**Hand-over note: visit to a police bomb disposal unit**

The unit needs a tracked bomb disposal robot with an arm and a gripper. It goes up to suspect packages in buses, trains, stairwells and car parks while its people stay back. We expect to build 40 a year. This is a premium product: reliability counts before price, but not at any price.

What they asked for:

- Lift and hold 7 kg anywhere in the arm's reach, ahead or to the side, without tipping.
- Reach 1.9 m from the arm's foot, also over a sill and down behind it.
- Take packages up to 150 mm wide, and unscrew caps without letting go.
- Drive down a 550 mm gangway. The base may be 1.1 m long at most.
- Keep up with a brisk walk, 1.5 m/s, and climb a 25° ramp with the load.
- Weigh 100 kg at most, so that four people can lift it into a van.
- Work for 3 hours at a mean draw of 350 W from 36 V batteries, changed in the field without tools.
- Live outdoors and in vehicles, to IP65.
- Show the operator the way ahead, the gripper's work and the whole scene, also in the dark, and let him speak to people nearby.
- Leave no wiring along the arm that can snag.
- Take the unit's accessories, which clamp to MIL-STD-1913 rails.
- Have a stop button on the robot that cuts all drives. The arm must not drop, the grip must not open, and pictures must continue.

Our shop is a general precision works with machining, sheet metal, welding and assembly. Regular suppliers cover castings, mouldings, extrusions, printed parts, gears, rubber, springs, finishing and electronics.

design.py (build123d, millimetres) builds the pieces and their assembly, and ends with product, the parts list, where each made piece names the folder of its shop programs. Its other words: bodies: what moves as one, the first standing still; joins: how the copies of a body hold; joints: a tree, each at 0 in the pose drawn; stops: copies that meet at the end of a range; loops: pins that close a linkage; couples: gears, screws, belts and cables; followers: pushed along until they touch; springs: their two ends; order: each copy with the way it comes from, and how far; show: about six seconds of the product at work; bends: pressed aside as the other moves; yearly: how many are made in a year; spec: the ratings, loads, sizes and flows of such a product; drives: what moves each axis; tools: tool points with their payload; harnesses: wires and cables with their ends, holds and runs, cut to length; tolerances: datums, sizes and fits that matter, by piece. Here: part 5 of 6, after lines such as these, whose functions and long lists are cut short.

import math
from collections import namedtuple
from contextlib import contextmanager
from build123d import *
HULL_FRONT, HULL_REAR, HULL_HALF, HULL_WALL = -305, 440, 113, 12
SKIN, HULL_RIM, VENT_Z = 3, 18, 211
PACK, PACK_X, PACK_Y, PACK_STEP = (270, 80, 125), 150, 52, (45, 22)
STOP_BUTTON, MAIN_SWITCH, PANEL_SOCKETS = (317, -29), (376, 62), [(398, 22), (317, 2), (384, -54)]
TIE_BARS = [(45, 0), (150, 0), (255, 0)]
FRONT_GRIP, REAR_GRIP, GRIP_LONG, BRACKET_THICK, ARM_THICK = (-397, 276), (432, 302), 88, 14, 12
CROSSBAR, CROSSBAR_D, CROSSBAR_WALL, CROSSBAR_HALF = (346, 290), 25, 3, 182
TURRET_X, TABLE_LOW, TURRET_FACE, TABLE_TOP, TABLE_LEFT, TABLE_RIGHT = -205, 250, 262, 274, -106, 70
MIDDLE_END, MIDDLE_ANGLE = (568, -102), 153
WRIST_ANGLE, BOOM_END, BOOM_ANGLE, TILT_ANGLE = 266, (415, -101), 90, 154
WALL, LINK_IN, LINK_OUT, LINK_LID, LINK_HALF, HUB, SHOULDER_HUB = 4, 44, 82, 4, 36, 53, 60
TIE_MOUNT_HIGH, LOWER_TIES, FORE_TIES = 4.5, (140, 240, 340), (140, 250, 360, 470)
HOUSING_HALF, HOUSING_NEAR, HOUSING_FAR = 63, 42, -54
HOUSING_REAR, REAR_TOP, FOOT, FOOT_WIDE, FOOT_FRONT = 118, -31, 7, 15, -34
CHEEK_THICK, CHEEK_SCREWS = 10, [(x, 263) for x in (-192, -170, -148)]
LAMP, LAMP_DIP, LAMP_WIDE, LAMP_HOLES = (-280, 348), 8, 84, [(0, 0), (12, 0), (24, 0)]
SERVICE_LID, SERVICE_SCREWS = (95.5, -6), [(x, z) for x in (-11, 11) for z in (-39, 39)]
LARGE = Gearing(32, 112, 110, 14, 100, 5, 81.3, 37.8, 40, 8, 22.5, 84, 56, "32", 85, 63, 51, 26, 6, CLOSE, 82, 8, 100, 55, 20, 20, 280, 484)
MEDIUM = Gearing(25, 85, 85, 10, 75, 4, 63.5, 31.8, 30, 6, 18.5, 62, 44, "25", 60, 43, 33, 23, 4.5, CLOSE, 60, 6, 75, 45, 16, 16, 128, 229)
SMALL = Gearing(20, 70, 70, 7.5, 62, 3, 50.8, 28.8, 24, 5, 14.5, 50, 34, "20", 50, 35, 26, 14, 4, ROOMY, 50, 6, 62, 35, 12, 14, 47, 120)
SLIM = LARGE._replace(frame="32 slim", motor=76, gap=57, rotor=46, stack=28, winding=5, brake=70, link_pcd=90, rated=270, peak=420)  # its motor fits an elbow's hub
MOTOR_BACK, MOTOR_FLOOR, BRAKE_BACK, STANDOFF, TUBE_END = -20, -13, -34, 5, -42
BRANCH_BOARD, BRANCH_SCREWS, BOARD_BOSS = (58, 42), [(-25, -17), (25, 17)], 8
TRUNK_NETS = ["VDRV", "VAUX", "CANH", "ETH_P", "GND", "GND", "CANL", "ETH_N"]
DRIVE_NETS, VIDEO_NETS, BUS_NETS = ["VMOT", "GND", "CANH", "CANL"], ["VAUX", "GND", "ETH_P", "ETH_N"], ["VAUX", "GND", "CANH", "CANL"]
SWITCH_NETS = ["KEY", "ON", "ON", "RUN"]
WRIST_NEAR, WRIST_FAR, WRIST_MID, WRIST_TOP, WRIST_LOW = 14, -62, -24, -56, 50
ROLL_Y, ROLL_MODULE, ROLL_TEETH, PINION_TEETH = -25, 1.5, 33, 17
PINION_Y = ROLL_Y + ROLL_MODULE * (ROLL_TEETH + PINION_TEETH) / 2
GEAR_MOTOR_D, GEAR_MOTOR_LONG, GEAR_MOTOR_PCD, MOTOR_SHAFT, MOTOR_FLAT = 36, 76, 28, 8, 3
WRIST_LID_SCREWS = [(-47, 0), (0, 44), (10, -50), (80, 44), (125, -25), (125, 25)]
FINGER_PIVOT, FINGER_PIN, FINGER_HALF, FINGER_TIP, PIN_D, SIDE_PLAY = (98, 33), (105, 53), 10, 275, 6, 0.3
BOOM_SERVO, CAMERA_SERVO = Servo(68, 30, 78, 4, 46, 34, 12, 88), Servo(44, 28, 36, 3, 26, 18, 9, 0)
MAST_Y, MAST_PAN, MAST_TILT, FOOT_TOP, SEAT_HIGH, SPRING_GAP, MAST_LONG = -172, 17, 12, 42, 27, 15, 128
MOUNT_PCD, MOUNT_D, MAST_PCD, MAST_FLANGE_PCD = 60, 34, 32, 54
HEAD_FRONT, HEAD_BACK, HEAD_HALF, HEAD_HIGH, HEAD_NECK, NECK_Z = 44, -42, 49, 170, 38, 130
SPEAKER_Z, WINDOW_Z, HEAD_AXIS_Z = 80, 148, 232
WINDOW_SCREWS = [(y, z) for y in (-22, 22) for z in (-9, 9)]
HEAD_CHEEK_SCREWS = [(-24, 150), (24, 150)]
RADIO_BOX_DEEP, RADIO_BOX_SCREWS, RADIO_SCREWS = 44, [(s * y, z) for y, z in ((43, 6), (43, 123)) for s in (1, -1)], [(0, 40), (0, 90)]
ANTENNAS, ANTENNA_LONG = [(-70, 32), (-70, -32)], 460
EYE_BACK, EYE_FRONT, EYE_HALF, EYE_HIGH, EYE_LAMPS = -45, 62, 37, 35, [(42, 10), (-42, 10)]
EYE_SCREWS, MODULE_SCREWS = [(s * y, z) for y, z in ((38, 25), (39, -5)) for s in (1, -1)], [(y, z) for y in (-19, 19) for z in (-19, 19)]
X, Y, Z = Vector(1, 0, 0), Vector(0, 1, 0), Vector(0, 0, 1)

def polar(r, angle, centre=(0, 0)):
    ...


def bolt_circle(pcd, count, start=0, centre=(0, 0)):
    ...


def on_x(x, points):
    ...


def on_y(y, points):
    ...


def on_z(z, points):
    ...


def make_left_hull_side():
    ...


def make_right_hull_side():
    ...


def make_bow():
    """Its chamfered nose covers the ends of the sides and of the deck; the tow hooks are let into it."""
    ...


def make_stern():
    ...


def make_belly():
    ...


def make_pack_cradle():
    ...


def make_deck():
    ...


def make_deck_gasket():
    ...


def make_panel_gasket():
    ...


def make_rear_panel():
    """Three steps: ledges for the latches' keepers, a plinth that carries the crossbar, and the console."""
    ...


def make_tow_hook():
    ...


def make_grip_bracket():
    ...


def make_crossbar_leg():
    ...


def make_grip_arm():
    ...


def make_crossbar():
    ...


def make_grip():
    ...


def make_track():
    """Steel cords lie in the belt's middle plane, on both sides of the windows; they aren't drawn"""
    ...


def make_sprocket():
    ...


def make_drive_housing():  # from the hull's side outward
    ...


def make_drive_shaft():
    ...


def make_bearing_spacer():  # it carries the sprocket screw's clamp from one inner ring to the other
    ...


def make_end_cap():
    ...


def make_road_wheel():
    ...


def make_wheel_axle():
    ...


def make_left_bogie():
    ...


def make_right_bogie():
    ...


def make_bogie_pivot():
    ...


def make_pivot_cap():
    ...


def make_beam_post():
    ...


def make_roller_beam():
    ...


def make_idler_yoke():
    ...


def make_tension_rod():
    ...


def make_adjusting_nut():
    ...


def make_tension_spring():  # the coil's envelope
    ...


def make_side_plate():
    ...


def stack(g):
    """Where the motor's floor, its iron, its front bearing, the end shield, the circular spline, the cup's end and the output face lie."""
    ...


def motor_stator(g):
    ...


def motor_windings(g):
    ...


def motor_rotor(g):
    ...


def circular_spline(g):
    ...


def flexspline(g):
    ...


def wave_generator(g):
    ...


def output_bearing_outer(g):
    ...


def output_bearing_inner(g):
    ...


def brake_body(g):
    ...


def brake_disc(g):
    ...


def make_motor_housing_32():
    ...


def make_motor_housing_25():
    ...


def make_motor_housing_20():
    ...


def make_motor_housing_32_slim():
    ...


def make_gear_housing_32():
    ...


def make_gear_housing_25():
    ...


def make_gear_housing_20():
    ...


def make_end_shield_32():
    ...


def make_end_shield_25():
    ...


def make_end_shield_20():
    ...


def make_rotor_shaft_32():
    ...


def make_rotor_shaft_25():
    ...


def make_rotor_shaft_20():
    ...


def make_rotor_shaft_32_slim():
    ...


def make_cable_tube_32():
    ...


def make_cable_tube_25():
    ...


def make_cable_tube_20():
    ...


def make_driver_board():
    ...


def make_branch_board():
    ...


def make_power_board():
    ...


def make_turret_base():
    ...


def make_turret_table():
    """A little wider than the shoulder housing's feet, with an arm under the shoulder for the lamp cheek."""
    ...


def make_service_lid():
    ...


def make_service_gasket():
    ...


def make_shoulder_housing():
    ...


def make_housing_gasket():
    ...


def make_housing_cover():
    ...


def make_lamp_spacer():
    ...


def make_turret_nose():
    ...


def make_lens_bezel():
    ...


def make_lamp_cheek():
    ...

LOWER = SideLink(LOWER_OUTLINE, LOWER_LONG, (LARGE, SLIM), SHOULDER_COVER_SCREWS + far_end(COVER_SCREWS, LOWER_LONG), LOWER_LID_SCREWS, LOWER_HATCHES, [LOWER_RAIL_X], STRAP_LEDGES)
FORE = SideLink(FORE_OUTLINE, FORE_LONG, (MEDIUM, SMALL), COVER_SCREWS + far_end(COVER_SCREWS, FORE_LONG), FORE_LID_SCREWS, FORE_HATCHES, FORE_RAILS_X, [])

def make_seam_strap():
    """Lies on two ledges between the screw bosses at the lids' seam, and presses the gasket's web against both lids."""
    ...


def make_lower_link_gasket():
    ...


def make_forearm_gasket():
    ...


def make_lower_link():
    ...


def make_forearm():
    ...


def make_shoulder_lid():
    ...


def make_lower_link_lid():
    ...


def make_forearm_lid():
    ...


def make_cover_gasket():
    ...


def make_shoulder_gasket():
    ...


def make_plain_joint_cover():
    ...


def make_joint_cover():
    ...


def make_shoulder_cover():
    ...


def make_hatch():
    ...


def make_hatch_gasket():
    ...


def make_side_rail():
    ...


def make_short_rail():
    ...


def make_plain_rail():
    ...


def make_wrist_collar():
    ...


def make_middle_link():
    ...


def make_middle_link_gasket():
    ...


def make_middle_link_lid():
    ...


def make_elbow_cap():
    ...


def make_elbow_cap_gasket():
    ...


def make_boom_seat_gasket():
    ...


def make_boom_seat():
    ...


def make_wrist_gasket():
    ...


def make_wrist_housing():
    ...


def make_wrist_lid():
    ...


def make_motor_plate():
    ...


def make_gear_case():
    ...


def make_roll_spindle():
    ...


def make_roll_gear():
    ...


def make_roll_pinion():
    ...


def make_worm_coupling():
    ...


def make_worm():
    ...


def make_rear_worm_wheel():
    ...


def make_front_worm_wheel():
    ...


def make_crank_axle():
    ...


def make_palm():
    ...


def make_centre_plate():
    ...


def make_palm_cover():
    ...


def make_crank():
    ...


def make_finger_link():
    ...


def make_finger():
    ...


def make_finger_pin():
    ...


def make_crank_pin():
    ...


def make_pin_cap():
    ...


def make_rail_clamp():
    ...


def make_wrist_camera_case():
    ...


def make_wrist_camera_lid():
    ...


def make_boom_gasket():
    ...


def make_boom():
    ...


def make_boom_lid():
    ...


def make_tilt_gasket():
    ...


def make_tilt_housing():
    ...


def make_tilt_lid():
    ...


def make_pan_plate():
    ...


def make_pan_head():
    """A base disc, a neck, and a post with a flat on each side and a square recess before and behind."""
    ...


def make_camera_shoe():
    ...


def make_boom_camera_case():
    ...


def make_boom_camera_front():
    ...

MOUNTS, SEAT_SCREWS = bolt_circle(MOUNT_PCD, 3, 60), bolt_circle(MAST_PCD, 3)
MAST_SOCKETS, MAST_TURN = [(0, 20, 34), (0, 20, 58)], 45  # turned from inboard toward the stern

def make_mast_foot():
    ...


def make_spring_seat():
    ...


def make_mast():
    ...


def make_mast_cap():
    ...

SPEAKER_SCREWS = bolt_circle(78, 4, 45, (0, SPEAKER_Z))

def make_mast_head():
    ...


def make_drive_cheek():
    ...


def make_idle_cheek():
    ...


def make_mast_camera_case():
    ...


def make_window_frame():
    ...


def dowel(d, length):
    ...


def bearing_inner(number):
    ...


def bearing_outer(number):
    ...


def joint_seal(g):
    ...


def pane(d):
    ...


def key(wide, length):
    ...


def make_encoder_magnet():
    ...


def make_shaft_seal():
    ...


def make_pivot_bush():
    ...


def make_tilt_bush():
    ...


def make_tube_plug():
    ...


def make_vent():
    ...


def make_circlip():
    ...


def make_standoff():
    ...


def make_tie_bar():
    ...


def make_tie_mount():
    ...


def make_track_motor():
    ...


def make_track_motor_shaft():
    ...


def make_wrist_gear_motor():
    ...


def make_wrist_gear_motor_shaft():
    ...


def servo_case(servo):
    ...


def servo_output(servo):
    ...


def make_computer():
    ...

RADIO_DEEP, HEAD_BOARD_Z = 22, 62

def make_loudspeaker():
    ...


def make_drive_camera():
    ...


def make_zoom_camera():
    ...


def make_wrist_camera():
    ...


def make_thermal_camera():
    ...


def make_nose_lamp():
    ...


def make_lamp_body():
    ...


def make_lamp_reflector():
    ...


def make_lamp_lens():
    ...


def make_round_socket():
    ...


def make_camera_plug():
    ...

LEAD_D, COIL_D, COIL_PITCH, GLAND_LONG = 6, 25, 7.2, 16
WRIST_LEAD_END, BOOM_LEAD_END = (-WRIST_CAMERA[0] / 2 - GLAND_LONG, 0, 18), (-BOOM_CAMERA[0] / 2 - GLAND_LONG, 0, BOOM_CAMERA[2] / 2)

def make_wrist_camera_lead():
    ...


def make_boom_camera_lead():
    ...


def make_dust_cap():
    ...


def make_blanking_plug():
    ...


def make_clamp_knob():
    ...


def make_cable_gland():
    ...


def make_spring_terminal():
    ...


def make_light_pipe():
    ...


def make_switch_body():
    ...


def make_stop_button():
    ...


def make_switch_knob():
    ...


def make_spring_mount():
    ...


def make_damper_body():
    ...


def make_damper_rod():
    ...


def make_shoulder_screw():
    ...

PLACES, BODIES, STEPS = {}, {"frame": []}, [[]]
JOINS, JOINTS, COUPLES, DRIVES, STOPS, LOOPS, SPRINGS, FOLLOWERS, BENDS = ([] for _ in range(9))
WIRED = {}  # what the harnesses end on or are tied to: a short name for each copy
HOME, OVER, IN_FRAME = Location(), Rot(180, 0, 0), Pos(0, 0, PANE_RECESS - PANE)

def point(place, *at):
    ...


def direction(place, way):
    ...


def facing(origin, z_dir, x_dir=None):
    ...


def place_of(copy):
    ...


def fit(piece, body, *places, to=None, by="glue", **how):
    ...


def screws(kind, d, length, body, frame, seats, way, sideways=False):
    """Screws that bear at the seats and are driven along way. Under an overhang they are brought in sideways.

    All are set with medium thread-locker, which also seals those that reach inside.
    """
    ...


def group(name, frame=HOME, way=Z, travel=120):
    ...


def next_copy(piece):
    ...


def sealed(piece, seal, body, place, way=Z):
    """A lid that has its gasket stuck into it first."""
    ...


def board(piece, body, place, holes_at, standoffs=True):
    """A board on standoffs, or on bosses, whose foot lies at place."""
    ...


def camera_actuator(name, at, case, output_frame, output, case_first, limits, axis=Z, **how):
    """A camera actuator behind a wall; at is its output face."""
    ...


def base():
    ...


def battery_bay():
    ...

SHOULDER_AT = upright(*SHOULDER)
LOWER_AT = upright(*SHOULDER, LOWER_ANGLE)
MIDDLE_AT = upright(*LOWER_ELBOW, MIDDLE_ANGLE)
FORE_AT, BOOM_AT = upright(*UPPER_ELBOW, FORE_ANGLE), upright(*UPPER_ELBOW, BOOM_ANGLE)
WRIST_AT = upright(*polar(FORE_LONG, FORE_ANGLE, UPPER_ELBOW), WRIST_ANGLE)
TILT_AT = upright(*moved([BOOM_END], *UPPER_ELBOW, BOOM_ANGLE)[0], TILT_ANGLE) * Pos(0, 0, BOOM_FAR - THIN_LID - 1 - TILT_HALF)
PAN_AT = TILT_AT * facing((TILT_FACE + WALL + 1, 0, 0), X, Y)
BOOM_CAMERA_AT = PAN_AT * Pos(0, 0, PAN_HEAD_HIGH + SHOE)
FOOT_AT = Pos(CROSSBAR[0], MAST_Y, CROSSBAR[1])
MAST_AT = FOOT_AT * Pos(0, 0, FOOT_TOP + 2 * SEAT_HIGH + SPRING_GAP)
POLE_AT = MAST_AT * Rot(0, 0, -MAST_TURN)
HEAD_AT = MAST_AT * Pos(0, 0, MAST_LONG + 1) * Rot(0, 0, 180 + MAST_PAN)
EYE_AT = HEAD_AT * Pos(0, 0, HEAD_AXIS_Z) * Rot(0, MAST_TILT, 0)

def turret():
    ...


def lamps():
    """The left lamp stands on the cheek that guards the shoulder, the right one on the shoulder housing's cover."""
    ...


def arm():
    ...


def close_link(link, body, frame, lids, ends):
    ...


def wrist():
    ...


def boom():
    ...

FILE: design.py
def mast():
    fit("Mast foot", "frame", FOOT_AT, to="Crossbar-1", by="clamp", way=-Y)
    screws("Cap", 6, 25, "frame", FOOT_AT, [(-10, y, -25) for y in (-10, 10)], X)
    for s in (1, -1):
        fit("Tube plug", "frame", facing((CROSSBAR[0], s * CROSSBAR_HALF, CROSSBAR[1]), Y * s), to="Crossbar-1", by="press")
    lower, upper, cap = FOOT_AT * Pos(0, 0, FOOT_TOP), MAST_AT * OVER, MAST_AT * Pos(0, 0, MAST_LONG - 8)
    with group("mast springs"):
        fit("Spring seat", "frame", lower)
        fit("Spring mount", "frame", *(lower * Pos(*at, 8) for at in MOUNTS))
        screws("Countersunk", 6, 16, "frame", lower, on_z(0, MOUNTS), Z)
    screws("Cap", 4, 16, "frame", lower, on_z(10.5, SEAT_SCREWS), -Z)
    with group("mast"):
        fit("Mast", "frame", POLE_AT)
        fit("Spring seat", "frame", upper)
        screws("Cap", 4, 16, "frame", upper, on_z(10.5, SEAT_SCREWS), -Z)
    screws("Countersunk", 6, 16, "frame", upper, on_z(0, MOUNTS), Z, sideways=True)
    front = HEAD_AT * facing((HEAD_FRONT, 0, 0), X, Y)
    with group("mast head"):
        head = fit("Mast head", "mast head", HEAD_AT)
        camera_actuator("mast pan", HEAD_AT * Pos(0, 0, -1) * OVER, "mast head", HOME, "frame", False, [-187, 153], -Z, path=[[0, 0, 8], direction(HEAD_AT, X * -80)])
        fit("Mast cap", "frame", cap, way=-Z)
        screws("Countersunk", 3, 10, "frame", cap, on_z(4, bolt_circle(CAMERA_SERVO.out_pcd, 4, 45)), Z)
        WIRED["speaker"] = fit("Loudspeaker", "mast head", front * Pos(0, SPEAKER_Z))
        screws("Cap", 3, 8, "mast head", front, on_z(-WALL, SPEAKER_SCREWS), Z)
        window = front * Pos(0, WINDOW_Z)
        WIRED["thermal camera"] = fit("Thermal camera", "mast head", window * Pos(0, 0, -WALL), to=head, way=-Z, travel=100)
        with group("window frame", window):
            fit("Thermal window", "mast head", window * IN_FRAME, to=fit("Window frame", "mast head", window), way=-Z)
        screws("Cap", 3, 8, "mast head", window, on_z(4, WINDOW_SCREWS), -Z)
        with group("mast camera", HEAD_AT):
            case = fit("Mast camera case", "mast camera", EYE_AT)
            camera_actuator("mast tilt", EYE_AT * facing((0, HEAD_NECK, 0), Y, X), "mast camera", HEAD_AT, "mast head", False, [-75, 12], path=[direction(EYE_AT, Y * -12), direction(EYE_AT, X * 100)])
            fit("Tilt bush", "mast camera", EYE_AT * facing((0, SIDE_PLAY - EYE_HALF, 0), -Y), to=case, by="press")
            fit("Drive cheek", "mast head", HEAD_AT * Pos(0, HEAD_NECK, 0), way=Y)
            screws("Countersunk", 3, 16, "mast head", HEAD_AT, on_y(HEAD_HALF, bolt_circle(CAMERA_SERVO.out_pcd, 4, 45, (0, HEAD_AXIS_Z))), -Y)
            cheek = fit("Idle cheek", "mast head", HEAD_AT * Pos(0, -HEAD_HALF, 0), way=-Y)
            fit("Tilt pin", "mast head", HEAD_AT * facing((0, -HEAD_HALF, HEAD_AXIS_Z), Y), to=cheek, by="press", way=-Z)
        for s in (1, -1):
            screws("Countersunk", 4, 16, "mast head", HEAD_AT, on_y(s * HEAD_HALF, HEAD_CHEEK_SCREWS), Y * -s)
    screws("Cap", 4, 12, "frame", cap, on_z(-6, bolt_circle(MAST_FLANGE_PCD, 4, 45)), Z, sideways=True)
    WIRED["mast drive"], WIRED["mast video"] = fit("Round socket", "frame", *(POLE_AT * facing(at, Y) for at in MAST_SOCKETS))
    eye = EYE_AT * facing((EYE_FRONT, 0, 0), X, Y)
    with group("mast camera front", eye):
        plate = fit("Mast camera front", "mast camera", eye)
        fit("Camera window", "mast camera", eye * Pos(0, 0, 5), to=plate)
        WIRED["left spot"], WIRED["right spot"] = fit("Spot lamp", "mast camera", *(eye * Pos(*at) for at in EYE_LAMPS), to=plate)
        WIRED["mast camera"] = fit("Drive camera", "mast camera", eye, way=-Z)
        screws("Countersunk", 3, 16, "mast camera", eye, on_z(10, MODULE_SCREWS), -Z)
    screws("Countersunk", 3, 16, "mast camera", eye, on_z(10, EYE_SCREWS), -Z)
    back = HEAD_AT * facing((HEAD_BACK - RADIO_BOX_DEEP + WALL, 0, 0), X, Y)
    with group("radio box", HEAD_AT, -X):
        fit("Radio box", "mast head", HEAD_AT)
        WIRED["radio"] = fit("Radio", "mast head", back)
        screws("Countersunk", 4, 10, "mast head", back, on_z(-WALL, RADIO_SCREWS), Z)
        WIRED["head branch"] = board("Branch board", "mast head", back * Pos(0, HEAD_BOARD_Z, RADIO_DEEP), BRANCH_SCREWS)
        WIRED["left antenna"], WIRED["right antenna"] = fit("Antenna", "mast head", *(HEAD_AT * Pos(*at, HEAD_HIGH) for at in ANTENNAS))
    screws("Cap", 3, 40, "mast head", HEAD_AT, on_x(HEAD_BACK - 34, RADIO_BOX_SCREWS), X)
    for name in ("panel drive", "panel video", "mast drive", "mast video"):
        WIRED[name + " plug"] = fit("Short plug", "frame", place_of(WIRED[name]), travel=25)


def covers():
    service = SHOULDER_AT * facing((SERVICE_LID[0], REAR_TOP, SERVICE_LID[1]), Y, X)
    sealed("Service lid", "Service gasket", "turret", service)
    screws("Button", 3, 8, "turret", service, on_z(WALL, SERVICE_SCREWS), -Z)
    fit("Wrist gasket", "wrist", WRIST_AT, to="Wrist housing-1", way=-Z)
    fit("Wrist lid", "wrist", WRIST_AT, way=-Z)
    screws("Countersunk", 3, 8, "wrist", WRIST_AT, on_z(WRIST_FAR, WRIST_LID_SCREWS), Z)
    close_link(FORE, "forearm", FORE_AT, ["Forearm lid"], ("upper elbow", "wrist pitch"))
    JOINS.append([next_copy("Lower link gasket"), fit("Seam strap", "lower link", LOWER_AT), "glue"])  # the gasket's adhesive face
    close_link(LOWER, "lower link", LOWER_AT, ["Shoulder lid", "Lower link lid"], ("shoulder", "lower elbow"))
    for name, body in (("lower elbow socket", "lower link"), ("upper elbow socket", "forearm"), ("wrist pitch socket", "forearm")):
        fit("Dust cap", body, place_of(WIRED[name]), travel=25)


for stage in (base, turret, arm, wrist, boom, covers, lamps, mast, battery_bay):
    stage()


# ---------------------------------------------------------------- wiring
#
# Rails, from two 36 V 17 Ah packs in parallel, charged and changed as a pair, each behind a 25 A fuse on the power board, whose blade fuses are of the 58 V kind:
#   VAUX  36 V, 4 A fuse, relay K1, which the main switch works: computer, radio, cameras, lamps, the drivers' logic and encoders
#   VRUN  36 V, two 60 A DC contactors in series, K2 and K3, whose coils run through the main switch and the stop button, as does that of the 60 V DC relay K4;
#         K2 charges it through K4 and a thermistor, and K3 closes when it is nearly full; from it
#         the track motors, 20 A each; VDRV of the arm, 10 A; VDRV of the mast, 2 A
#   12 V and 3.3 V are made on each driver board, which fuses its brake and its tool terminals at 1 A; a branch board fuses its drives' spurs at 3 A.
# The trunk (VDRV, VAUX, two returns, CAN, one Ethernet pair) runs from board to board through each joint's hollow shaft.
#   Turret, shoulder, both elbows, wrist pitch: driver board J3 motor, J4 Hall sensors, J5 brake; the output encoder is on the board
#   Boom, both pans and tilts, tracks: drive, encoder and brake are in the unit, on a spur with power and CAN
#   Wrist roll and grip: the same without a brake; the grip's worm locks itself
#   The rear panel's capped service socket: power and CAN, looped from the mast's drive socket
#   Cameras and sockets: a spur with VAUX and Ethernet; the turret's branch board switches both work lamps
# All brakes close when the stop button drops K2, K3 and K4, even if one of them welds.

HARNESSES = []
COLOURS = {"GND": "black", "VAUX": "orange", "CANH": "yellow", "CANL": "green", "ETH_P": "white", "ETH_N": "blue", "V": "yellow", "W": "blue", "HALL_U": "white", "HALL_V": "green", "HALL_W": "blue", "LAMP_ON": "violet", "LAMP_N": "black", "TOOL_N": "black", "BRAKE": "black"}
DRIVE_PINS, VIDEO_PINS = (1, 5, 3, 7), (2, 6, 4, 8)
FREE_LENGTHS = {
    "left pack lead": [165], "right pack lead": [165], "hull harness": [90, 105, 85, 70, 80, 95, 80, 65, 120, 135, 55, 110, 110, 40, 60, 115, 135, 145, 95, 105], "computer lead": [60],
    "turret motor leads": [65, 65], "turret brake leads": [55], "shoulder motor leads": [65, 65], "shoulder brake leads": [55], "upper elbow motor leads": [70, 70],
    "upper elbow brake leads": [65], "upper elbow trunk": [355, 60], "wrist pitch motor leads": [75, 75], "wrist pitch brake leads": [70], "wrist pitch trunk": [310],
    "lower link trunk": [105, 105, 105, 105], "forearm trunk": [105, 115, 115, 115, 105], "upper elbow terminal leads": [90, 85], "upper elbow socket spur": [165],
    "wrist pitch terminal leads": [90, 85], "wrist pitch socket spur": [120], "right lamp leads": [175, 125], "grip motor leads": [75], "wrist roll motor leads": [70],
    "wrist socket spur": [135], "boom trunk": [120, 275, 80], "boom actuator leads": [100, 70], "wrist camera lead": [100], "boom camera lead": [100], "mast drive lead": [170, 180],
    "mast video lead": [305], "mast riser": [175, 95, 110], "mast pan spur": [100], "mast camera harness": [295, 45, 95], "left spot leads": [55], "right spot leads": [55],
    "radio spur": [65], "speaker leads": [125], "thermal camera spur": [135], "left antenna lead": [38], "right antenna lead": [38], "arm feed": [75], "turret trunk": [338],
    "shoulder trunk": [398], "lower elbow motor leads": [65, 65], "lower elbow brake leads": [60], "lower elbow trunk": [446, 105, 105], "lower elbow socket spur": [120],
    "drive camera spur": [100, 120], "nose lamp leads": [50], "left lamp leads": [70, 105, 62], "camera head harness": [60, 75, 100, 170, 45, 135], "camera pan link": [55],
}


def header(name, ref, threaded=False):
    return {"board": WIRED[name], "ref": ref, "keyed": "labelled", **({"fitted_in_place": True} if threaded else {})}


def outlet(name, by, at, out, row=None, **more):
    """An end on a bought unit, in that unit's own frame."""
    place = place_of(WIRED[name])
    return {"on": WIRED[name], "by": by, "at": point(place, *at), "out": direction(place, out), "keyed": "labelled", **({"row": direction(place, row)} if row else {}), **more}


def solder_cups(name):
    return outlet(name, "solder", (0, 0, -7), -Z, X, pitch=1.5)


def actuator_socket(name, angle=180):
    """One of the two sockets by which camera actuators are chained."""
    return outlet(name, "JST GH 4", (*polar(14, angle), -5 - CAMERA_SERVO.long), -Z, Vector(polar(1, angle - 90)), fitted_in_place=True)


def led(frame, *points):
    return [point(frame, *at) for at in points]


def tie(copy, frame, at, along=X):
    return {**({"tie": copy} if copy else {}), "at": point(frame, *at), "along": direction(frame, along)}


def mounted_ties(body):
    return [tie(mount, place_of(mount), (0, 0, TIE_MOUNT_HIGH + 2.4)) for mount in WIRED[body + " ties"]]


def wires(nets, start, end, gauge, amps, pins=None, end_pins=None):
    """Wires between two ends, pin to like pin unless others are named; signals are the finest that the plugs take."""
    count = range(1, len(nets) + 1)
    signal = lambda net: net.startswith(("CAN", "ETH", "HALL", "USB", "LAMP_ON"))
    return [[net, f"{start}.{a}", f"{end}.{b}", f"AWG{max(gauge, 26) if signal(net) else gauge} PTFE {COLOURS.get(net, 'red')}", 0.05 if signal(net) else amps] for net, a, b in zip(nets, pins or count, end_pins or count)]


def spur(pins, start, end, gauge, amps, end_pins=None, feed="VDRV"):
    """The drives' or the cameras' half of the trunk."""
    return wires([feed if pin == 1 else TRUNK_NETS[pin - 1] for pin in pins], start, end, gauge, amps, pins, end_pins)


def trunk(amps, gauge=18, feed="VDRV"):
    return spur(DRIVE_PINS, "a", "b", gauge, amps, DRIVE_PINS, feed) + spur(VIDEO_PINS, "a", "b", max(gauge, 24), amps / 3, VIDEO_PINS)


def harness(name, after, ends, runs, cores, holds=None, kind="wires", covers=None):
    """Sets each free length behind the end or hold that it starts from. A cover is named by its run's start."""
    lengths = iter(FREE_LENGTHS.get(name, ()))
    measured = [[item for stop in run[:-1] for item in ([stop, next(lengths, 0)] if isinstance(stop, str) else [stop])] + run[-1:] for run in runs]
    covered = [{"via": run, "cover": covers[run[0]]} if covers and covers.get(run[0]) else run for run in measured]
    HARNESSES.append({"name": name.capitalize(), "after": WIRED.get(after, after), "ends": ends, "holds": holds or {}, "runs": covered, kind: cores})


def lead(name, after, a, way, b, cores, kind="wires", cover=None, **holds):
    harness(name, after, {"a": a, "b": b}, [["a", *way, "b"]], cores, holds, kind, {"a": cover})


def sheathed(nets, d, amps):
    return [{"kind": "4x0.25 robot cable", "d": d, "from": "a", "to": "b", "cores": [[net, str(k), str(k), COLOURS.get(net, "red"), amps if k < 3 else 0.05] for k, net in enumerate(nets, 1)]}]


def hull_wiring():
    ends, runs, cores = {"mast": header("power", "J8"), "switches": header("power", "J10")}, [], []
    holds = {"front": tie(None, HOME, (-6, 4, 150)), "rear": tie(None, HOME, (292, 4, 160)), **{f"tie {k}": tie(f"Tie bar-{k}", HOME, (x, 7.4, 150)) for k, (x, _) in enumerate(TIE_BARS, 1)}}
    for k, (side, s) in enumerate((("left", -1), ("right", 1))):
        motor, net, socket_at = side + " track", side[0].upper(), (PACK_STEP[0] - PACK[0] / 2, 0, PACK[2] - PACK_STEP[1] / 2)
        ends |= {side + " feed": header("power", f"J{3 + k}"), side + " bus": header("power", f"J{5 + k}"), side + " motor": outlet(motor, "XT60", (-40, 0, -56), -X, Z), side + " drive": outlet(motor, "JST GH 4", (-40, 0, -76), -X, Z)}
        runs += [[side + " feed", [-38, s * 40, 140], "front"], [side + " bus", [-34, s * 54, 130], "front"], ["rear", [303, s * 30, 156], [303, s * 44, 136], side + " motor"], ["rear", [308, s * 16, 154], [310, s * 24, 135], side + " drive"]]
        cores += wires(["GND", "TRACK_" + net], side + " feed", side + " motor", 14, 15) + wires(BUS_NETS, side + " bus", side + " drive", 26, 0.1)
        lead(side + " pack lead", "Tie bar-3", header("power", f"J{1 + k}"), [[-38, s * 24, 170], [-15, s * 38, 198], [15, s * 50, 202]], outlet(side + " pack", "XT60", socket_at, -X, Y, after=WIRED[side + " pack"]), wires(["GND", "PACK_" + net], "a", "b", 12, 18))
    ends |= {name: outlet(name, "solder", (0, 0, -26), -Z, Y, pitch=6) for name in ("main switch", "stop button")} | {name: solder_cups(name) for name in ("panel drive", "panel video", "panel service")}
    holds["panel"] = tie(None, HOME, (335, 0, 192))
    runs += [["mast", [-50, 62, 145], "front"], ["switches", [-50, -62, 145], "front"], ["front", "tie 1", "tie 2", "tie 3", "rear"], ["rear", "panel"]]
    runs += [["panel", [x - 8, y, 190], [x + 2, y, 203], name] for name, (x, y) in zip(("main switch", "panel drive", "panel service"), (MAIN_SWITCH, *PANEL_SOCKETS[::2]))]
    runs += [["panel", [x + 36, y / 2, 202], [x + 20, y, 212], [x + 2, y, 220], name] for name, (x, y) in (("stop button", STOP_BUTTON), ("panel video", PANEL_SOCKETS[1]))]
    cores += wires(SWITCH_NETS[:2], "switches", "main switch", 24, 0.25) + wires(SWITCH_NETS[2:], "switches", "stop button", 24, 0.25, (3, 4))
    cores += spur(DRIVE_PINS, "mast", "panel drive", 24, 0.4, feed="VMAST") + spur(VIDEO_PINS, "mast", "panel video", 24, 0.6)
    cores += wires(["VMAST", *DRIVE_NETS[1:]], "panel drive", "panel service", 26, 0.1)
    harness("hull harness", "Tie bar-3", ends, runs, cores, holds, covers={"front": "ties"})
    lead("computer lead", "Tie bar-3", header("power", "J9"), [[-127, -44, 124], [-139, -50, 118], [-146, -52, 104]], outlet("computer", "Micro-Fit 2x4", (42, -52, 12), X, Y), [w for w in trunk(1.5, 24) if w[1] not in ("a.1", "a.5")])
    lead("arm feed", "turret", header("power", "J7"), [[-122, 18, 126], [-128, -4, 130]], header("turret", "J2"), trunk(4.8, feed="VARM>VDRV"))


def joint_wiring(name, g, after, branch, beyond, amps, **holds):
    """A cartridge's own leads, and the trunk through its hollow shaft."""
    at, copper, turn = place_of(WIRED[name]), g.motor / 2 - 2, max(g.motor / 2 + 17, 56)
    motor, way = outlet(name + " motor", "lead", (copper, 0, stack(g).floor + 4), X, Y, pitch=1.4), Vector(polar(1, 45))
    runs = [["motor", *led(at, (turn - 6, -1, -28), (turn + 2, -4, -12), (turn, -5, 1)), "phases"], ["motor", *led(at, (turn - 8, -5, -28), (turn - 3, -15, -12), (turn - 5, -17, 1)), "hall"]]
    cores = wires(["U", "V", "W"], "motor", "phases", 20, amps, None, (4, 3, 2)) + wires(["+3V3", "GND", "HALL_U", "HALL_V", "HALL_W"], "motor", "hall", 28, 0.05, range(4, 9))
    harness(name + " motor leads", name, {"motor": motor, "phases": header(name, "J3", True), "hall": header(name, "J4", True)}, runs, cores)
    lead(name + " brake leads", name, outlet(name + " brake", "lead", (*polar(g.brake / 2, 45), BRAKE_BACK + 5), way), led(at, (38, -35, -10), (53, -34, -5), (52, -28, 3)), header(name, "J5"), wires(["BRAKE_P", "BRAKE"], "a", "b", 26, 0.3))
    face = BRAKE_BACK - STANDOFF - stack(g).out
    shaft = led(at, (57, 26, 6), (61, 14, 12), (50, 2, 13.5), (25, 0, 13.5), (7, 0, 13), (0, 0, 2), (0, 0, face / 2), (0, 0, face))
    shut_in = {"after": WIRED[branch[0]]} if name == "shoulder" else {}  # plugged before the shoulder housing goes over it
    lead(name + " trunk", after, header(name, "J1", bool(shut_in)), shaft + beyond, header(*branch, not shut_in) | shut_in, trunk(amps), **holds)


def terminal_leads(name):
    """The tool terminals on a joint's cover."""
    at, after = place_of(WIRED[name]), name + " socket"
    ends = {"a": header(name, "J6"), **{pole: outlet(f"{name} {pole}", "solder", (0, 0, -6), -Z) for pole in ("plus", "minus")}}
    runs = [["a", *led(at, (40, -34, 14), (64, -28, 14), (67, 0, 13), (71, 9, 11)), "plus"], ["a", *led(at, (38, -40, 14), (68, -41, 12), (72, -26, 9), (71, -12, 11)), "minus"]]
    harness(name + " terminal leads", after, ends, runs, wires(["TOOL_P"], "a", "plus", 26, 0.5) + wires(["TOOL_N"], "a", "minus", 26, 0.5, (3,)))


def socket_spur(name, rise):
    """The accessory socket beside a joint's cover."""
    at, after = place_of(WIRED[name]), name + " socket"
    lead(name + " socket spur", after, solder_cups(after), led(at, *rise, (-14, -4, 10), (-6, 16, 11), (14, 22, 14), (19, 30, 14)), header(name, "J7"), wires(VIDEO_NETS, "a", "b", 26, 0.2))

def arm_wiring():
    mounts, elbow = mounted_ties("middle link"), MIDDLE_AT * Pos(*MIDDLE_END)
    joint_wiring("turret", LARGE, "turret branch", ("turret branch", "J3"), [[-201, 0, 279], [-186, 1, 288], [-172, 2, 305], [-157, -1, 313]], 4.8)
    joint_wiring("shoulder", LARGE, "@lower link", ("turret branch", "J1"), led(SHOULDER_AT, (4, -2, -63), (22, -13, -66), (58, -38, -66), (80, -45, -63), (88, -54, -52), (90, -67, -44)), 4.8)
    joint_wiring("lower elbow", SLIM, "middle branch", ("middle branch", "J1"), [*led(MIDDLE_AT, (3, 0, -56), (18, 0, -63), (52, 0, -62), (70, 0, -44), (78, 0, -23), (95, 0, -16.5), (118, 0, -14)), "t1", "t2"], 4.8, t1=mounts[0], t2=mounts[1])
    joint_wiring("upper elbow", MEDIUM, "@forearm", ("middle branch", "J2"), [*led(elbow, (-3, 0, -38), (-18, 1, -43), (-50, 5, -41), (-68, 14, -18)), "t1"], 3, t1=mounts[2])
    joint_wiring("wrist pitch", SMALL, "wrist branch", ("wrist branch", "J2"), led(WRIST_AT, (0, -3, -34), (-2, -16, -43), (1, -38, -42), (14, -48, -39), (26, -45, -37)), 2.5)
    for name, ends, amps in (("lower link", ("shoulder", "lower elbow"), 4.8), ("forearm", ("upper elbow", "wrist pitch"), 2.5)):
        ties = {f"t{k}": hold for k, hold in enumerate(mounted_ties(name), 1)}
        near, far = (led(place_of(WIRED[end]), (57, 10, 2), (70, 9, -9)) for end in ends)
        lead(name + " trunk", ends[1], header(ends[0], "J2"), [*near, *ties, *far[::-1]], header(ends[1], "J2"), trunk(amps), cover="braid", **ties)
    corner = [(-28, -28, -11), (-30.5, -30.5, -1), (-28, -27, 9)]
    socket_spur("lower elbow", [(-29, -29, -11), *corner[1:]])
    socket_spur("upper elbow", [(40, -40, -17), (18, -41, -14), (2, -41.5, -1), (-4, -35, 10)])
    socket_spur("wrist pitch", corner)
    terminal_leads("upper elbow")
    terminal_leads("wrist pitch")

    camera = outlet("drive camera", "JST GH 5", (-15, 0, -15), -X, Y)
    lead("drive camera spur", "turret branch", header("turret branch", "J6"), [[-171, 12, 296], [-190, 18, 288], [-218, 13, 284], "t1", [-274, 1, 283], [-297, 0, 285], [-306, 0, 294], [-307, 4, 308], [-307, -4, 320]], camera, wires([*VIDEO_NETS, "LAMP_ON"], "a", "b", 26, 0.1), cover="sleeve", t1=mounted_ties("turret")[0])
    way = led(place_of(WIRED["drive camera"]), (37, 22, -12), (26, 25, -15), (16, 26, -15), (8, 25, -15))
    lead("nose lamp leads", "drive camera", outlet("nose lamp", "lead", (0, 22, -4), -Z), way, outlet("drive camera", "JST GH 2", (7, 15, -15), Y, X), wires(["LAMP_P", "LAMP_N"], "a", "b", 28, 0.35))
    left = [[-166, -25, 297], [-168, -40, 287], "t1", [-178, -100, 284], [-192, -109, 292], "taped", [-264, -111, 326], [-267, -110, 344]]
    right = [[-162, 0, 300], [-161, 30, 306], *led(SHOULDER_AT, (77, -52, -52), (72, -43, -59), (50, -38, -62)), "taped", *led(SHOULDER_AT, (-22, -28, -66), (-29, -13, -66))]
    tape = {"by": "tape", "on": "Shoulder housing-1", **tie(None, SHOULDER_AT, (10, -45, HOUSING_FAR - 1.3), -X)}
    in_cheek = {"by": "tape", "on": "Lamp cheek-1", **tie(None, HOME, (-238, TABLE_LEFT - CHEEK_THICK + SKIN + 1.8, 304), Vector(-3, 0, 1).normalized())}
    lamp = lambda side, s: outlet(side + " lamp", "JST PH 2", (12, 0, s * (LAMP_WIDE / 2 - 4)), Z * s, Y)
    pair, later = wires(["LAMP_P", "LAMP_N"], "a", "b", 24, 0.6), {"after": WIRED["left lamp"]}  # the left one is plugged and taped while its cheek is held beside the turret
    lead("left lamp leads", "turret branch", header("turret branch", "J8"), left, lamp("left", -1) | later, pair, cover="sleeve", t1=mounted_ties("turret")[1], taped=in_cheek | later)
    lead("right lamp leads", "turret branch", header("turret branch", "J7"), right, lamp("right", 1), pair, taped=tape)

    for name, ref, y, plug_y in (("grip", "J5", ROLL_Y, -3), ("wrist roll", "J4", PINION_Y, 13)):
        motor = outlet(name, "lead", (0, 0.5 - GEAR_MOTOR_D / 2, 8 - GEAR_MOTOR_LONG), -Y, X)
        lead(name + " motor leads", "@wrist motors", header("wrist branch", ref), led(WRIST_AT, (19, plug_y, -52), (55, y, -52)), motor, wires(DRIVE_NETS, "a", "b", 24, 1.2))
    lead("wrist socket spur", "wrist socket", header("wrist branch", "J6"), led(WRIST_AT, (40, 21, -49), (10, 30, -48), (-18, 5, -45), (-23, -26, -34)), solder_cups("wrist socket"), wires(VIDEO_NETS, "a", "b", 26, 0.1))


def boom_wiring():
    mounts, elbow = mounted_ties("boom"), MIDDLE_AT * Pos(*MIDDLE_END)
    way = [*led(MIDDLE_AT, (396, -66, -28)), "t1", *led(elbow, (-70, -3, -22), (-52, -8, -49), (-12, -4, -50), (0, 0, -61), (0, 0, -94)), *led(BOOM_AT, (7, 0, -103), (45, 2, -102)), "t2"]
    lead("boom trunk", "boom branch", header("middle branch", "J3") | {"after": WIRED["middle branch"]}, way, header("boom branch", "J1", True), trunk(1), t1=mounted_ties("middle link")[3] | {"after": WIRED["middle branch"]}, t2=mounts[0])
    out = Vector(polar(1, -25))
    lead("boom actuator leads", "boom branch", header("boom branch", "J4"), [*led(BOOM_AT, (165, -53, -100), (130, -42, -92)), "t1"], outlet("boom", "lead", (*polar(BOOM_SERVO.d / 2, -25), -28), out), wires(DRIVE_NETS, "a", "b", 24, 0.6), t1=mounts[2])
    at = place_of(WIRED["boom branch"])
    ends = {"drive": header("boom branch", "J5", True), "video": header("boom branch", "J6", True), "tilt": actuator_socket("camera tilt"), "socket": solder_cups("boom socket")}
    holds = {"join": tie(None, at, (52, 0, 12)), "t1": mounts[1], "fork": tie(None, TILT_AT, (0, 0, -8), -Z)}
    runs = [["drive", *led(at, (16, 13, 20)), "join"], ["video", *led(at, (-2, -14, 17), (24, -5, 17)), "join"], ["join", "t1", *led(BOOM_AT * Pos(*BOOM_END), (-45, 18, -82), (-12, 6, -84), (0, 0, -104)), *led(TILT_AT, (0, 0, 8)), "fork"],
            ["fork", *led(TILT_AT, (-7, 0, -20), (-14, 0, -10)), "tilt"], ["fork", *led(TILT_AT, (7, 2, -20), (16, 1, -6), (32, 0, 0)), *led(PAN_AT, (0, 0, 4), (3, 0, 24)), "socket"]]
    harness("camera head harness", "boom branch", ends, runs, wires(DRIVE_NETS, "drive", "tilt", 26, 0.4) + wires(VIDEO_NETS, "video", "socket", 26, 0.2), holds)
    lead("camera pan link", "@camera head", actuator_socket("camera tilt", -90), led(TILT_AT, (6, -14, -14), (16, -14, -10), (22, -14, -1)), actuator_socket("camera pan"), wires(DRIVE_NETS, "a", "b", 26, 0.2))


def camera_wiring():
    """The tails of the two cameras' coiled leads."""
    tail = lambda name, at: outlet(name + " lead", "lead", at, X, Y, pitch=1.4)
    lead("wrist camera lead", "wrist lead", tail("wrist", WRIST_LEAD_END), [], outlet("wrist camera", "JST XH 4", (0, 0, -14), -Z, X, fitted_in_place=True), sheathed(VIDEO_NETS, LEAD_D, 0.2), "cables")
    (x, y, z), loop = BOOM_LEAD_END, led(BOOM_CAMERA_AT, (-52, 10, 38), (-52, 18, 52), (-51, 0, 58), (-50, -14, 48), (-48, -6, 36))
    lead("boom camera lead", "boom lead", tail("boom", (x + GLAND_LONG + 7, y, z)), loop, outlet("zoom camera", "JST XH 4", (-30, 0, 35), -X, Y, fitted_in_place=True), [[net, f"a.{k}", f"b.{k}", "0.25 mm2 " + COLOURS[net], 0.2] for k, net in enumerate(VIDEO_NETS, 1)])


def mast_wiring():
    arcs = [[395, 2, 312], [384, -44, 324], [380, -85, 320], "t1", [428, -112, 342], [426, -122, 385], [404, -120, 427]], [[318, 0, 340], [340, -24, 410], [380, -70, 452], [392, -114, 459]]
    on_arm = {"t1": tie("Grip arm-2", HOME, (402, ARM_THICK / 2 - HULL_HALF, REAR_GRIP[1] + 15))}
    for name, nets, arc, holds in zip(("drive", "video"), (["VMAST", *DRIVE_NETS[1:]], VIDEO_NETS), arcs, (on_arm, {})):
        a, b = (outlet(f"{end} {name}", "M12 4", (0, 0, 20), Z, drawn=WIRED[f"{end} {name} plug"]) for end in ("panel", "mast"))
        lead(f"mast {name} lead", "mast video plug", a, arc, b, sheathed(nets, 5.5, 0.6), "cables", **holds)
    after, ends = "mast video", {"a": header("head branch", "J3", True), "drive": solder_cups("mast drive"), "video": solder_cups("mast video")}
    runs = [["a", *led(HEAD_AT, (-22, 4, 66), (-4, 16, 74), (6, 6, 58), (0, 0, 36), (0, 0, 0)), "fork"], ["fork", *led(POLE_AT, (8, 4, 60), (7, -3, 44), (-5, -9, 46), (-2, -5, 57)), "video"], ["fork", *led(POLE_AT, (-9, 5, 66), (-9, 4, 38), (0, -4, 25), (4, -8, 33)), "drive"]]
    harness("mast riser", "@mast head", ends, runs, spur(DRIVE_PINS, "a", "drive", 26, 0.4, feed="VDRV>VMAST") + spur(VIDEO_PINS, "a", "video", 26, 0.6), {"fork": tie(None, POLE_AT, (0, 0, 86), -Z)}, covers={"a": "sleeve"})
    lead("mast pan spur", after, header("head branch", "J4"), led(HEAD_AT, (-30, -14, 82), (-10, -28, 78), (-12, -12, 54)), actuator_socket("mast pan"), wires(DRIVE_NETS, "a", "b", 26, 0.2))
    ends = {"a": header("head branch", "J2", True), "tilt": actuator_socket("mast tilt"), "camera": outlet("mast camera", "JST GH 5", (-15, 0, -15), -X, Y)}
    runs = [["a", *led(HEAD_AT, (-44, 42, 63), (0, 38, 70), (-10, 26, 110), (0, 22, 142), (0, 36, 148), (0, 42.5, 157), (0, 43, 222), (0, 36, HEAD_AXIS_Z)), *led(EYE_AT, (0, 6, 0)), "fork"],
            ["fork", *led(EYE_AT, (-7, -20, 0), (-14, -11, 0)), "tilt"], ["fork", *led(EYE_AT, (4, -24, 8), (14, -24, 24), (30, -26, 20), (43, -28, 2)), "camera"]]
    harness("mast camera harness", after, ends, runs, spur(DRIVE_PINS, "a", "tilt", 28, 0.2) + spur(VIDEO_PINS, "a", "camera", 26, 0.2), {"fork": tie(None, EYE_AT, (0, -8, 0), -Y)})
    for side, (x, y) in zip(("left", "right"), EYE_LAMPS):
        s = math.copysign(1, x)
        lead(side + " spot leads", "mast camera", outlet(side + " spot", "lead", (0, 0, 0), -Z), led(place_of(WIRED["mast camera"]), (x - 5 * s, y, -5), (28 * s, y + 4, -6), (16 * s, 25, -14), (8 * s, 25, -15)), outlet("mast camera", "JST GH 2", (7 * s, 15, -15), Y, X), wires(["LAMP_P", "LAMP_N"], "a", "b", 28, 0.35))
    radio = lambda by, x: outlet("radio", by, (x, 100, RADIO_DEEP), Z, X)
    lead("radio spur", "head branch", header("head branch", "J1"), led(HEAD_AT, (-49, -42, 67), (-44, -34, 92), (-47, -22, 100)), radio("JST GH 4", -20), spur(VIDEO_PINS, "a", "b", 26, 0.4))
    lead("speaker leads", after, radio("JST GH 2", 0), led(HEAD_AT, (-40, -2, 102), (-20, -24, 112), (0, -12, 92), (8, 0, 81)), outlet("speaker", "solder", (0, 0, -26), -Z, X, pitch=6), wires(["SPEAKER", "GND"], "a", "b", 26, 0.5))
    lead("thermal camera spur", after, radio("JST GH 4", 20), led(HEAD_AT, (-40, 18, 104), (-8, 8, 108), (-16, 2, 140), (2, 0, 148)), outlet("thermal camera", "JST GH 4", (0, 0, -22), -Z, X), wires(["+5V", "GND", "USB_P", "USB_N"], "a", "b", 28, 0.1))
    for side, (x, y) in zip(("left", "right"), ANTENNAS):
        lead(side + " antenna lead", side + " antenna", outlet(side + " antenna", "lead", (0, 0, -10), -Z), [], outlet("radio", "SMA", (y * 0.9, 110, 12), Y), [{"kind": "coax", "d": 1.8, "from": "a", "to": "b"}], "cables")


for stage in (hull_wiring, arm_wiring, boom_wiring, camera_wiring, mast_wiring):
    stage()


def copies(piece, shape):
    return [place * shape for place in PLACES[piece]]


if __name__ == "__main__":
    assembly = Compound(children=[
        *copies("Belly", make_belly()),  # Belly
        *copies("Bow", make_bow()),  # Bow
        *copies("Stern", make_stern()),  # Stern
        *copies("Pack cradle", make_pack_cradle()),  # Pack cradle
        *copies("Left hull side", make_left_hull_side()),  # Left hull side
        *copies("Tow hook", make_tow_hook()),  # Tow hook
        *copies("Right hull side", make_right_hull_side()),  # Right hull side
        *copies("Drive housing", make_drive_housing()),  # Drive housing
        *copies("Bearing 6005 outer ring", bearing_outer("6005")),  # Bearing 6005 outer ring
        *copies("Bearing 6005 inner ring", bearing_inner("6005")),  # Bearing 6005 inner ring
        *copies("Drive shaft", make_drive_shaft()),  # Drive shaft
        *copies("Bearing spacer", make_bearing_spacer()),  # Bearing spacer
        *copies("Sprocket key", key(6, 20)),  # Sprocket key
        *copies("Shaft seal", make_shaft_seal()),  # Shaft seal
        *copies("Track motor", make_track_motor()),  # Track motor
        *copies("Track motor shaft", make_track_motor_shaft()),  # Track motor shaft
        *copies("Pivot dowel", dowel(8, 16)),  # Pivot dowel
        *copies("Bogie pivot", make_bogie_pivot()),  # Bogie pivot
        *copies("Left bogie", make_left_bogie()),  # Left bogie
        *copies("Right bogie", make_right_bogie()),  # Right bogie
        *copies("Pivot bush", make_pivot_bush()),  # Pivot bush
        *copies("Stop pin", dowel(8, 32)),  # Stop pin
        *copies("Bearing 6001 outer ring", bearing_outer("6001")),  # Bearing 6001 outer ring
        *copies("Bearing 6001 inner ring", bearing_inner("6001")),  # Bearing 6001 inner ring
        *copies("Wheel axle", make_wheel_axle()),  # Wheel axle
        *copies("Road wheel", make_road_wheel()),  # Road wheel
        *copies("Pivot cap", make_pivot_cap()),  # Pivot cap
        *copies("Beam post", make_beam_post()),  # Beam post
        *copies("Roller beam", make_roller_beam()),  # Roller beam
        *copies("Damper body", make_damper_body()),  # Damper body
        *copies("Damper rod", make_damper_rod()),  # Damper rod
        *copies("Shoulder screw", make_shoulder_screw()),  # Shoulder screw
        *copies("Side plate", make_side_plate()),  # Side plate
        *copies("Idler yoke", make_idler_yoke()),  # Idler yoke
        *copies("Tension rod", make_tension_rod()),  # Tension rod
        *copies("Adjusting nut", make_adjusting_nut()),  # Adjusting nut
        *copies("Guide pin", dowel(6, 24)),  # Guide pin
        *copies("Tension spring", make_tension_spring()),  # Tension spring
        *copies("Sprocket", make_sprocket()),  # Sprocket
        *copies("Track", make_track()),  # Track
        *copies("End cap", make_end_cap()),  # End cap
        *copies("Computer", make_computer()),  # Computer
        *copies("Standoff", make_standoff()),  # Standoff
        *copies("Power board", make_power_board()),  # Power board
        *copies("Tie bar", make_tie_bar()),  # Tie bar
        *copies("Vent", make_vent()),  # Vent
        *copies("Deck", make_deck()),  # Deck
        *copies("Deck gasket", make_deck_gasket()),  # Deck gasket
        *copies("Rear panel", make_rear_panel()),  # Rear panel
        *copies("Panel gasket", make_panel_gasket()),  # Panel gasket
        *copies("Emergency stop switch", make_switch_body()),  # Emergency stop switch
        *copies("Emergency stop button", make_stop_button()),  # Emergency stop button
        *copies("Main switch", make_switch_body()),  # Main switch
        *copies("Main switch knob", make_switch_knob()),  # Main switch knob
        *copies("Round socket", make_round_socket()),  # Round socket
        *copies("Grip bracket", make_grip_bracket()),  # Grip bracket
        *copies("Grip", make_grip()),  # Grip
        *copies("Crossbar leg", make_crossbar_leg()),  # Crossbar leg
        *copies("Grip arm", make_grip_arm()),  # Grip arm
        *copies("Crossbar", make_crossbar()),  # Crossbar
        *copies("Turret base", make_turret_base()),  # Turret base
        *copies("Output bearing inner ring 32", output_bearing_inner(LARGE)),  # Output bearing inner ring 32
        *copies("Output bearing outer ring 32", output_bearing_outer(LARGE)),  # Output bearing outer ring 32
        *copies("Flexspline 32", flexspline(LARGE)),  # Flexspline 32
        *copies("Gear housing 32", make_gear_housing_32()),  # Gear housing 32
        *copies("Circular spline 32", circular_spline(LARGE)),  # Circular spline 32
        *copies("Joint seal 32", joint_seal(LARGE)),  # Joint seal 32
        *copies("Motor housing 32", make_motor_housing_32()),  # Motor housing 32
        *copies("Bearing 6803 outer ring", bearing_outer("6803")),  # Bearing 6803 outer ring
        *copies("Bearing 6803 inner ring", bearing_inner("6803")),  # Bearing 6803 inner ring
        *copies("Motor stator 32", motor_stator(LARGE)),  # Motor stator 32
        *copies("Motor windings 32", motor_windings(LARGE)),  # Motor windings 32
        *copies("Rotor shaft 32", make_rotor_shaft_32()),  # Rotor shaft 32
        *copies("Motor rotor 32", motor_rotor(LARGE)),  # Motor rotor 32
        *copies("End shield 32", make_end_shield_32()),  # End shield 32
        *copies("Wave generator 32", wave_generator(LARGE)),  # Wave generator 32
        *copies("Brake 32", brake_body(LARGE)),  # Brake 32
        *copies("Brake disc 32", brake_disc(LARGE)),  # Brake disc 32
        *copies("Cable tube 32", make_cable_tube_32()),  # Cable tube 32
        *copies("Encoder magnet", make_encoder_magnet()),  # Encoder magnet
        *copies("Driver board", make_driver_board()),  # Driver board
        *copies("Turret table", make_turret_table()),  # Turret table
        *copies("Branch board", make_branch_board()),  # Branch board
        *copies("Tie mount", make_tie_mount()),  # Tie mount
        *copies("Shoulder housing", make_shoulder_housing()),  # Shoulder housing
        *copies("Turret nose", make_turret_nose()),  # Turret nose
        *copies("Nose lamp", make_nose_lamp()),  # Nose lamp
        *copies("Drive camera", make_drive_camera()),  # Drive camera
        *copies("Lens bezel", make_lens_bezel()),  # Lens bezel
        *copies("Camera window", pane(40)),  # Camera window
        *copies("Lower link", make_lower_link()),  # Lower link
        *copies("Motor housing 32 slim", make_motor_housing_32_slim()),  # Motor housing 32 slim
        *copies("Motor stator 32 slim", motor_stator(SLIM)),  # Motor stator 32 slim
        *copies("Motor windings 32 slim", motor_windings(SLIM)),  # Motor windings 32 slim
        *copies("Rotor shaft 32 slim", make_rotor_shaft_32_slim()),  # Rotor shaft 32 slim
        *copies("Motor rotor 32 slim", motor_rotor(SLIM)),  # Motor rotor 32 slim
        *copies("Brake 32 slim", brake_body(SLIM)),  # Brake 32 slim
        *copies("Brake disc 32 slim", brake_disc(SLIM)),  # Brake disc 32 slim
        *copies("Middle link", make_middle_link()),  # Middle link
        *copies("Forearm", make_forearm()),  # Forearm
        *copies("Wrist collar", make_wrist_collar()),  # Wrist collar
        *copies("Output bearing inner ring 25", output_bearing_inner(MEDIUM)),  # Output bearing inner ring 25
        *copies("Output bearing outer ring 25", output_bearing_outer(MEDIUM)),  # Output bearing outer ring 25
        *copies("Flexspline 25", flexspline(MEDIUM)),  # Flexspline 25
        *copies("Gear housing 25", make_gear_housing_25()),  # Gear housing 25
        *copies("Circular spline 25", circular_spline(MEDIUM)),  # Circular spline 25
        *copies("Joint seal 25", joint_seal(MEDIUM)),  # Joint seal 25
        *copies("Motor housing 25", make_motor_housing_25()),  # Motor housing 25
        *copies("Motor stator 25", motor_stator(MEDIUM)),  # Motor stator 25
        *copies("Motor windings 25", motor_windings(MEDIUM)),  # Motor windings 25
        *copies("Rotor shaft 25", make_rotor_shaft_25()),  # Rotor shaft 25
        *copies("Motor rotor 25", motor_rotor(MEDIUM)),  # Motor rotor 25
        *copies("End shield 25", make_end_shield_25()),  # End shield 25
        *copies("Wave generator 25", wave_generator(MEDIUM)),  # Wave generator 25
        *copies("Brake 25", brake_body(MEDIUM)),  # Brake 25
        *copies("Brake disc 25", brake_disc(MEDIUM)),  # Brake disc 25
        *copies("Cable tube 25", make_cable_tube_25()),  # Cable tube 25
        *copies("Output bearing inner ring 20", output_bearing_inner(SMALL)),  # Output bearing inner ring 20
        *copies("Output bearing outer ring 20", output_bearing_outer(SMALL)),  # Output bearing outer ring 20
        *copies("Flexspline 20", flexspline(SMALL)),  # Flexspline 20
        *copies("Gear housing 20", make_gear_housing_20()),  # Gear housing 20
        *copies("Circular spline 20", circular_spline(SMALL)),  # Circular spline 20
        *copies("Joint seal 20", joint_seal(SMALL)),  # Joint seal 20
        *copies("Motor housing 20", make_motor_housing_20()),  # Motor housing 20
        *copies("Motor stator 20", motor_stator(SMALL)),  # Motor stator 20
        *copies("Motor windings 20", motor_windings(SMALL)),  # Motor windings 20
        *copies("Rotor shaft 20", make_rotor_shaft_20()),  # Rotor shaft 20
        *copies("Motor rotor 20", motor_rotor(SMALL)),  # Motor rotor 20
        *copies("End shield 20", make_end_shield_20()),  # End shield 20
        *copies("Wave generator 20", wave_generator(SMALL)),  # Wave generator 20
        *copies("Brake 20", brake_body(SMALL)),  # Brake 20
        *copies("Brake disc 20", brake_disc(SMALL)),  # Brake disc 20
        *copies("Cable tube 20", make_cable_tube_20()),  # Cable tube 20
        *copies("Plain rail", make_plain_rail()),  # Plain rail
        *copies("Wrist housing", make_wrist_housing()),  # Wrist housing
        *copies("Motor plate", make_motor_plate()),  # Motor plate
        *copies("Wrist gear motor", make_wrist_gear_motor()),  # Wrist gear motor
        *copies("Wrist gear motor shaft", make_wrist_gear_motor_shaft()),  # Wrist gear motor shaft
        *copies("Worm coupling", make_worm_coupling()),  # Worm coupling
        *copies("Roll pinion", make_roll_pinion()),  # Roll pinion
        *copies("Palm", make_palm()),  # Palm
        *copies("Bearing 7000 outer ring", bearing_outer("7000")),  # Bearing 7000 outer ring
        *copies("Bearing 7000 inner ring", bearing_inner("7000")),  # Bearing 7000 inner ring
        *copies("Worm", make_worm()),  # Worm
        *copies("Rear worm wheel", make_rear_worm_wheel()),  # Rear worm wheel
        *copies("Front worm wheel", make_front_worm_wheel()),  # Front worm wheel
        *copies("Palm cover", make_palm_cover()),  # Palm cover
        *copies("Centre plate", make_centre_plate()),  # Centre plate
        *copies("Finger", make_finger()),  # Finger
        *copies("Finger link", make_finger_link()),  # Finger link
        *copies("Finger pin", make_finger_pin()),  # Finger pin
        *copies("Pin cap", make_pin_cap()),  # Pin cap
        *copies("Crank axle", make_crank_axle()),  # Crank axle
        *copies("Crank pin", make_crank_pin()),  # Crank pin
        *copies("Crank", make_crank()),  # Crank
        *copies("Roll spindle", make_roll_spindle()),  # Roll spindle
        *copies("Gear case", make_gear_case()),  # Gear case
        *copies("Bearing 6806 outer ring", bearing_outer("6806")),  # Bearing 6806 outer ring
        *copies("Bearing 6806 inner ring", bearing_inner("6806")),  # Bearing 6806 inner ring
        *copies("Roll key", key(4, 10)),  # Roll key
        *copies("Roll gear", make_roll_gear()),  # Roll gear
        *copies("Circlip", make_circlip()),  # Circlip
        *copies("Rail clamp", make_rail_clamp()),  # Rail clamp
        *copies("Wrist camera case", make_wrist_camera_case()),  # Wrist camera case
        *copies("Wrist camera", make_wrist_camera()),  # Wrist camera
        *copies("Cable gland", make_cable_gland()),  # Cable gland
        *copies("Camera plug", make_camera_plug()),  # Camera plug
        *copies("Wrist camera lead", make_wrist_camera_lead()),  # Wrist camera lead
        *copies("Wrist camera lid", make_wrist_camera_lid()),  # Wrist camera lid
        *copies("Middle link gasket", make_middle_link_gasket()),  # Middle link gasket
        *copies("Middle link lid", make_middle_link_lid()),  # Middle link lid
        *copies("Elbow cap", make_elbow_cap()),  # Elbow cap
        *copies("Elbow cap gasket", make_elbow_cap_gasket()),  # Elbow cap gasket
        *copies("Boom actuator", servo_case(BOOM_SERVO)),  # Boom actuator
        *copies("Boom actuator output", servo_output(BOOM_SERVO)),  # Boom actuator output
        *copies("Boom seat", make_boom_seat()),  # Boom seat
        *copies("Boom seat gasket", make_boom_seat_gasket()),  # Boom seat gasket
        *copies("Boom", make_boom()),  # Boom
        *copies("Boom gasket", make_boom_gasket()),  # Boom gasket
        *copies("Tilt housing", make_tilt_housing()),  # Tilt housing
        *copies("Camera actuator", servo_case(CAMERA_SERVO)),  # Camera actuator
        *copies("Camera actuator output", servo_output(CAMERA_SERVO)),  # Camera actuator output
        *copies("Pan plate", make_pan_plate()),  # Pan plate
        *copies("Pan head", make_pan_head()),  # Pan head
        *copies("Boom lid", make_boom_lid()),  # Boom lid
        *copies("Tilt gasket", make_tilt_gasket()),  # Tilt gasket
        *copies("Tilt lid", make_tilt_lid()),  # Tilt lid
        *copies("Camera shoe", make_camera_shoe()),  # Camera shoe
        *copies("Short rail", make_short_rail()),  # Short rail
        *copies("Blanking plug", make_blanking_plug()),  # Blanking plug
        *copies("Clamp knob", make_clamp_knob()),  # Clamp knob
        *copies("Boom camera case", make_boom_camera_case()),  # Boom camera case
        *copies("Boom camera lead", make_boom_camera_lead()),  # Boom camera lead
        *copies("Zoom camera", make_zoom_camera()),  # Zoom camera
        *copies("Boom camera front", make_boom_camera_front()),  # Boom camera front
        *copies("Zoom window", pane(52)),  # Zoom window
        *copies("Service lid", make_service_lid()),  # Service lid
        *copies("Service gasket", make_service_gasket()),  # Service gasket
        *copies("Wrist gasket", make_wrist_gasket()),  # Wrist gasket
        *copies("Wrist lid", make_wrist_lid()),  # Wrist lid
        *copies("Forearm gasket", make_forearm_gasket()),  # Forearm gasket
        *copies("Forearm lid", make_forearm_lid()),  # Forearm lid
        *copies("Joint cover", make_joint_cover()),  # Joint cover
        *copies("Cover gasket", make_cover_gasket()),  # Cover gasket
        *copies("Green light pipe", make_light_pipe()),  # Green light pipe
        *copies("Amber light pipe", make_light_pipe()),  # Amber light pipe
        *copies("Red light pipe", make_light_pipe()),  # Red light pipe
        *copies("Spring terminal", make_spring_terminal()),  # Spring terminal
        *copies("Side rail", make_side_rail()),  # Side rail
        *copies("Hatch", make_hatch()),  # Hatch
        *copies("Hatch gasket", make_hatch_gasket()),  # Hatch gasket
        *copies("Seam strap", make_seam_strap()),  # Seam strap
        *copies("Lower link gasket", make_lower_link_gasket()),  # Lower link gasket
        *copies("Shoulder lid", make_shoulder_lid()),  # Shoulder lid
        *copies("Lower link lid", make_lower_link_lid()),  # Lower link lid
        *copies("Shoulder cover", make_shoulder_cover()),  # Shoulder cover
        *copies("Shoulder gasket", make_shoulder_gasket()),  # Shoulder gasket
        *copies("Plain joint cover", make_plain_joint_cover()),  # Plain joint cover
        *copies("Dust cap", make_dust_cap()),  # Dust cap
        *copies("Lamp cheek", make_lamp_cheek()),  # Lamp cheek
        *copies("Lamp body", make_lamp_body()),  # Lamp body
        *copies("Lamp reflector", make_lamp_reflector()),  # Lamp reflector
        *copies("Lamp lens", make_lamp_lens()),  # Lamp lens
        *copies("Housing cover", make_housing_cover()),  # Housing cover
        *copies("Housing gasket", make_housing_gasket()),  # Housing gasket
        *copies("Lamp spacer", make_lamp_spacer()),  # Lamp spacer
        *copies("Mast foot", make_mast_foot()),  # Mast foot
        *copies("Tube plug", make_tube_plug()),  # Tube plug
        *copies("Spring seat", make_spring_seat()),  # Spring seat
        *copies("Spring mount", make_spring_mount()),  # Spring mount
        *copies("Mast", make_mast()),  # Mast
        *copies("Mast head", make_mast_head()),  # Mast head
        *copies("Mast cap", make_mast_cap()),  # Mast cap
        *copies("Loudspeaker", make_loudspeaker()),  # Loudspeaker
        *copies("Thermal camera", make_thermal_camera()),  # Thermal camera
        *copies("Window frame", make_window_frame()),  # Window frame
        *copies("Thermal window", pane(28)),  # Thermal window
        *copies("Mast camera case", make_mast_camera_case()),  # Mast camera case
        *copies("Tilt bush", make_tilt_bush()),  # Tilt bush
        *copies("Drive cheek", make_drive_cheek()),  # Drive cheek
        *copies("Idle cheek", make_idle_cheek()),  # Idle cheek
        *copies("Tilt pin", dowel(6, 16)),  # Tilt pin
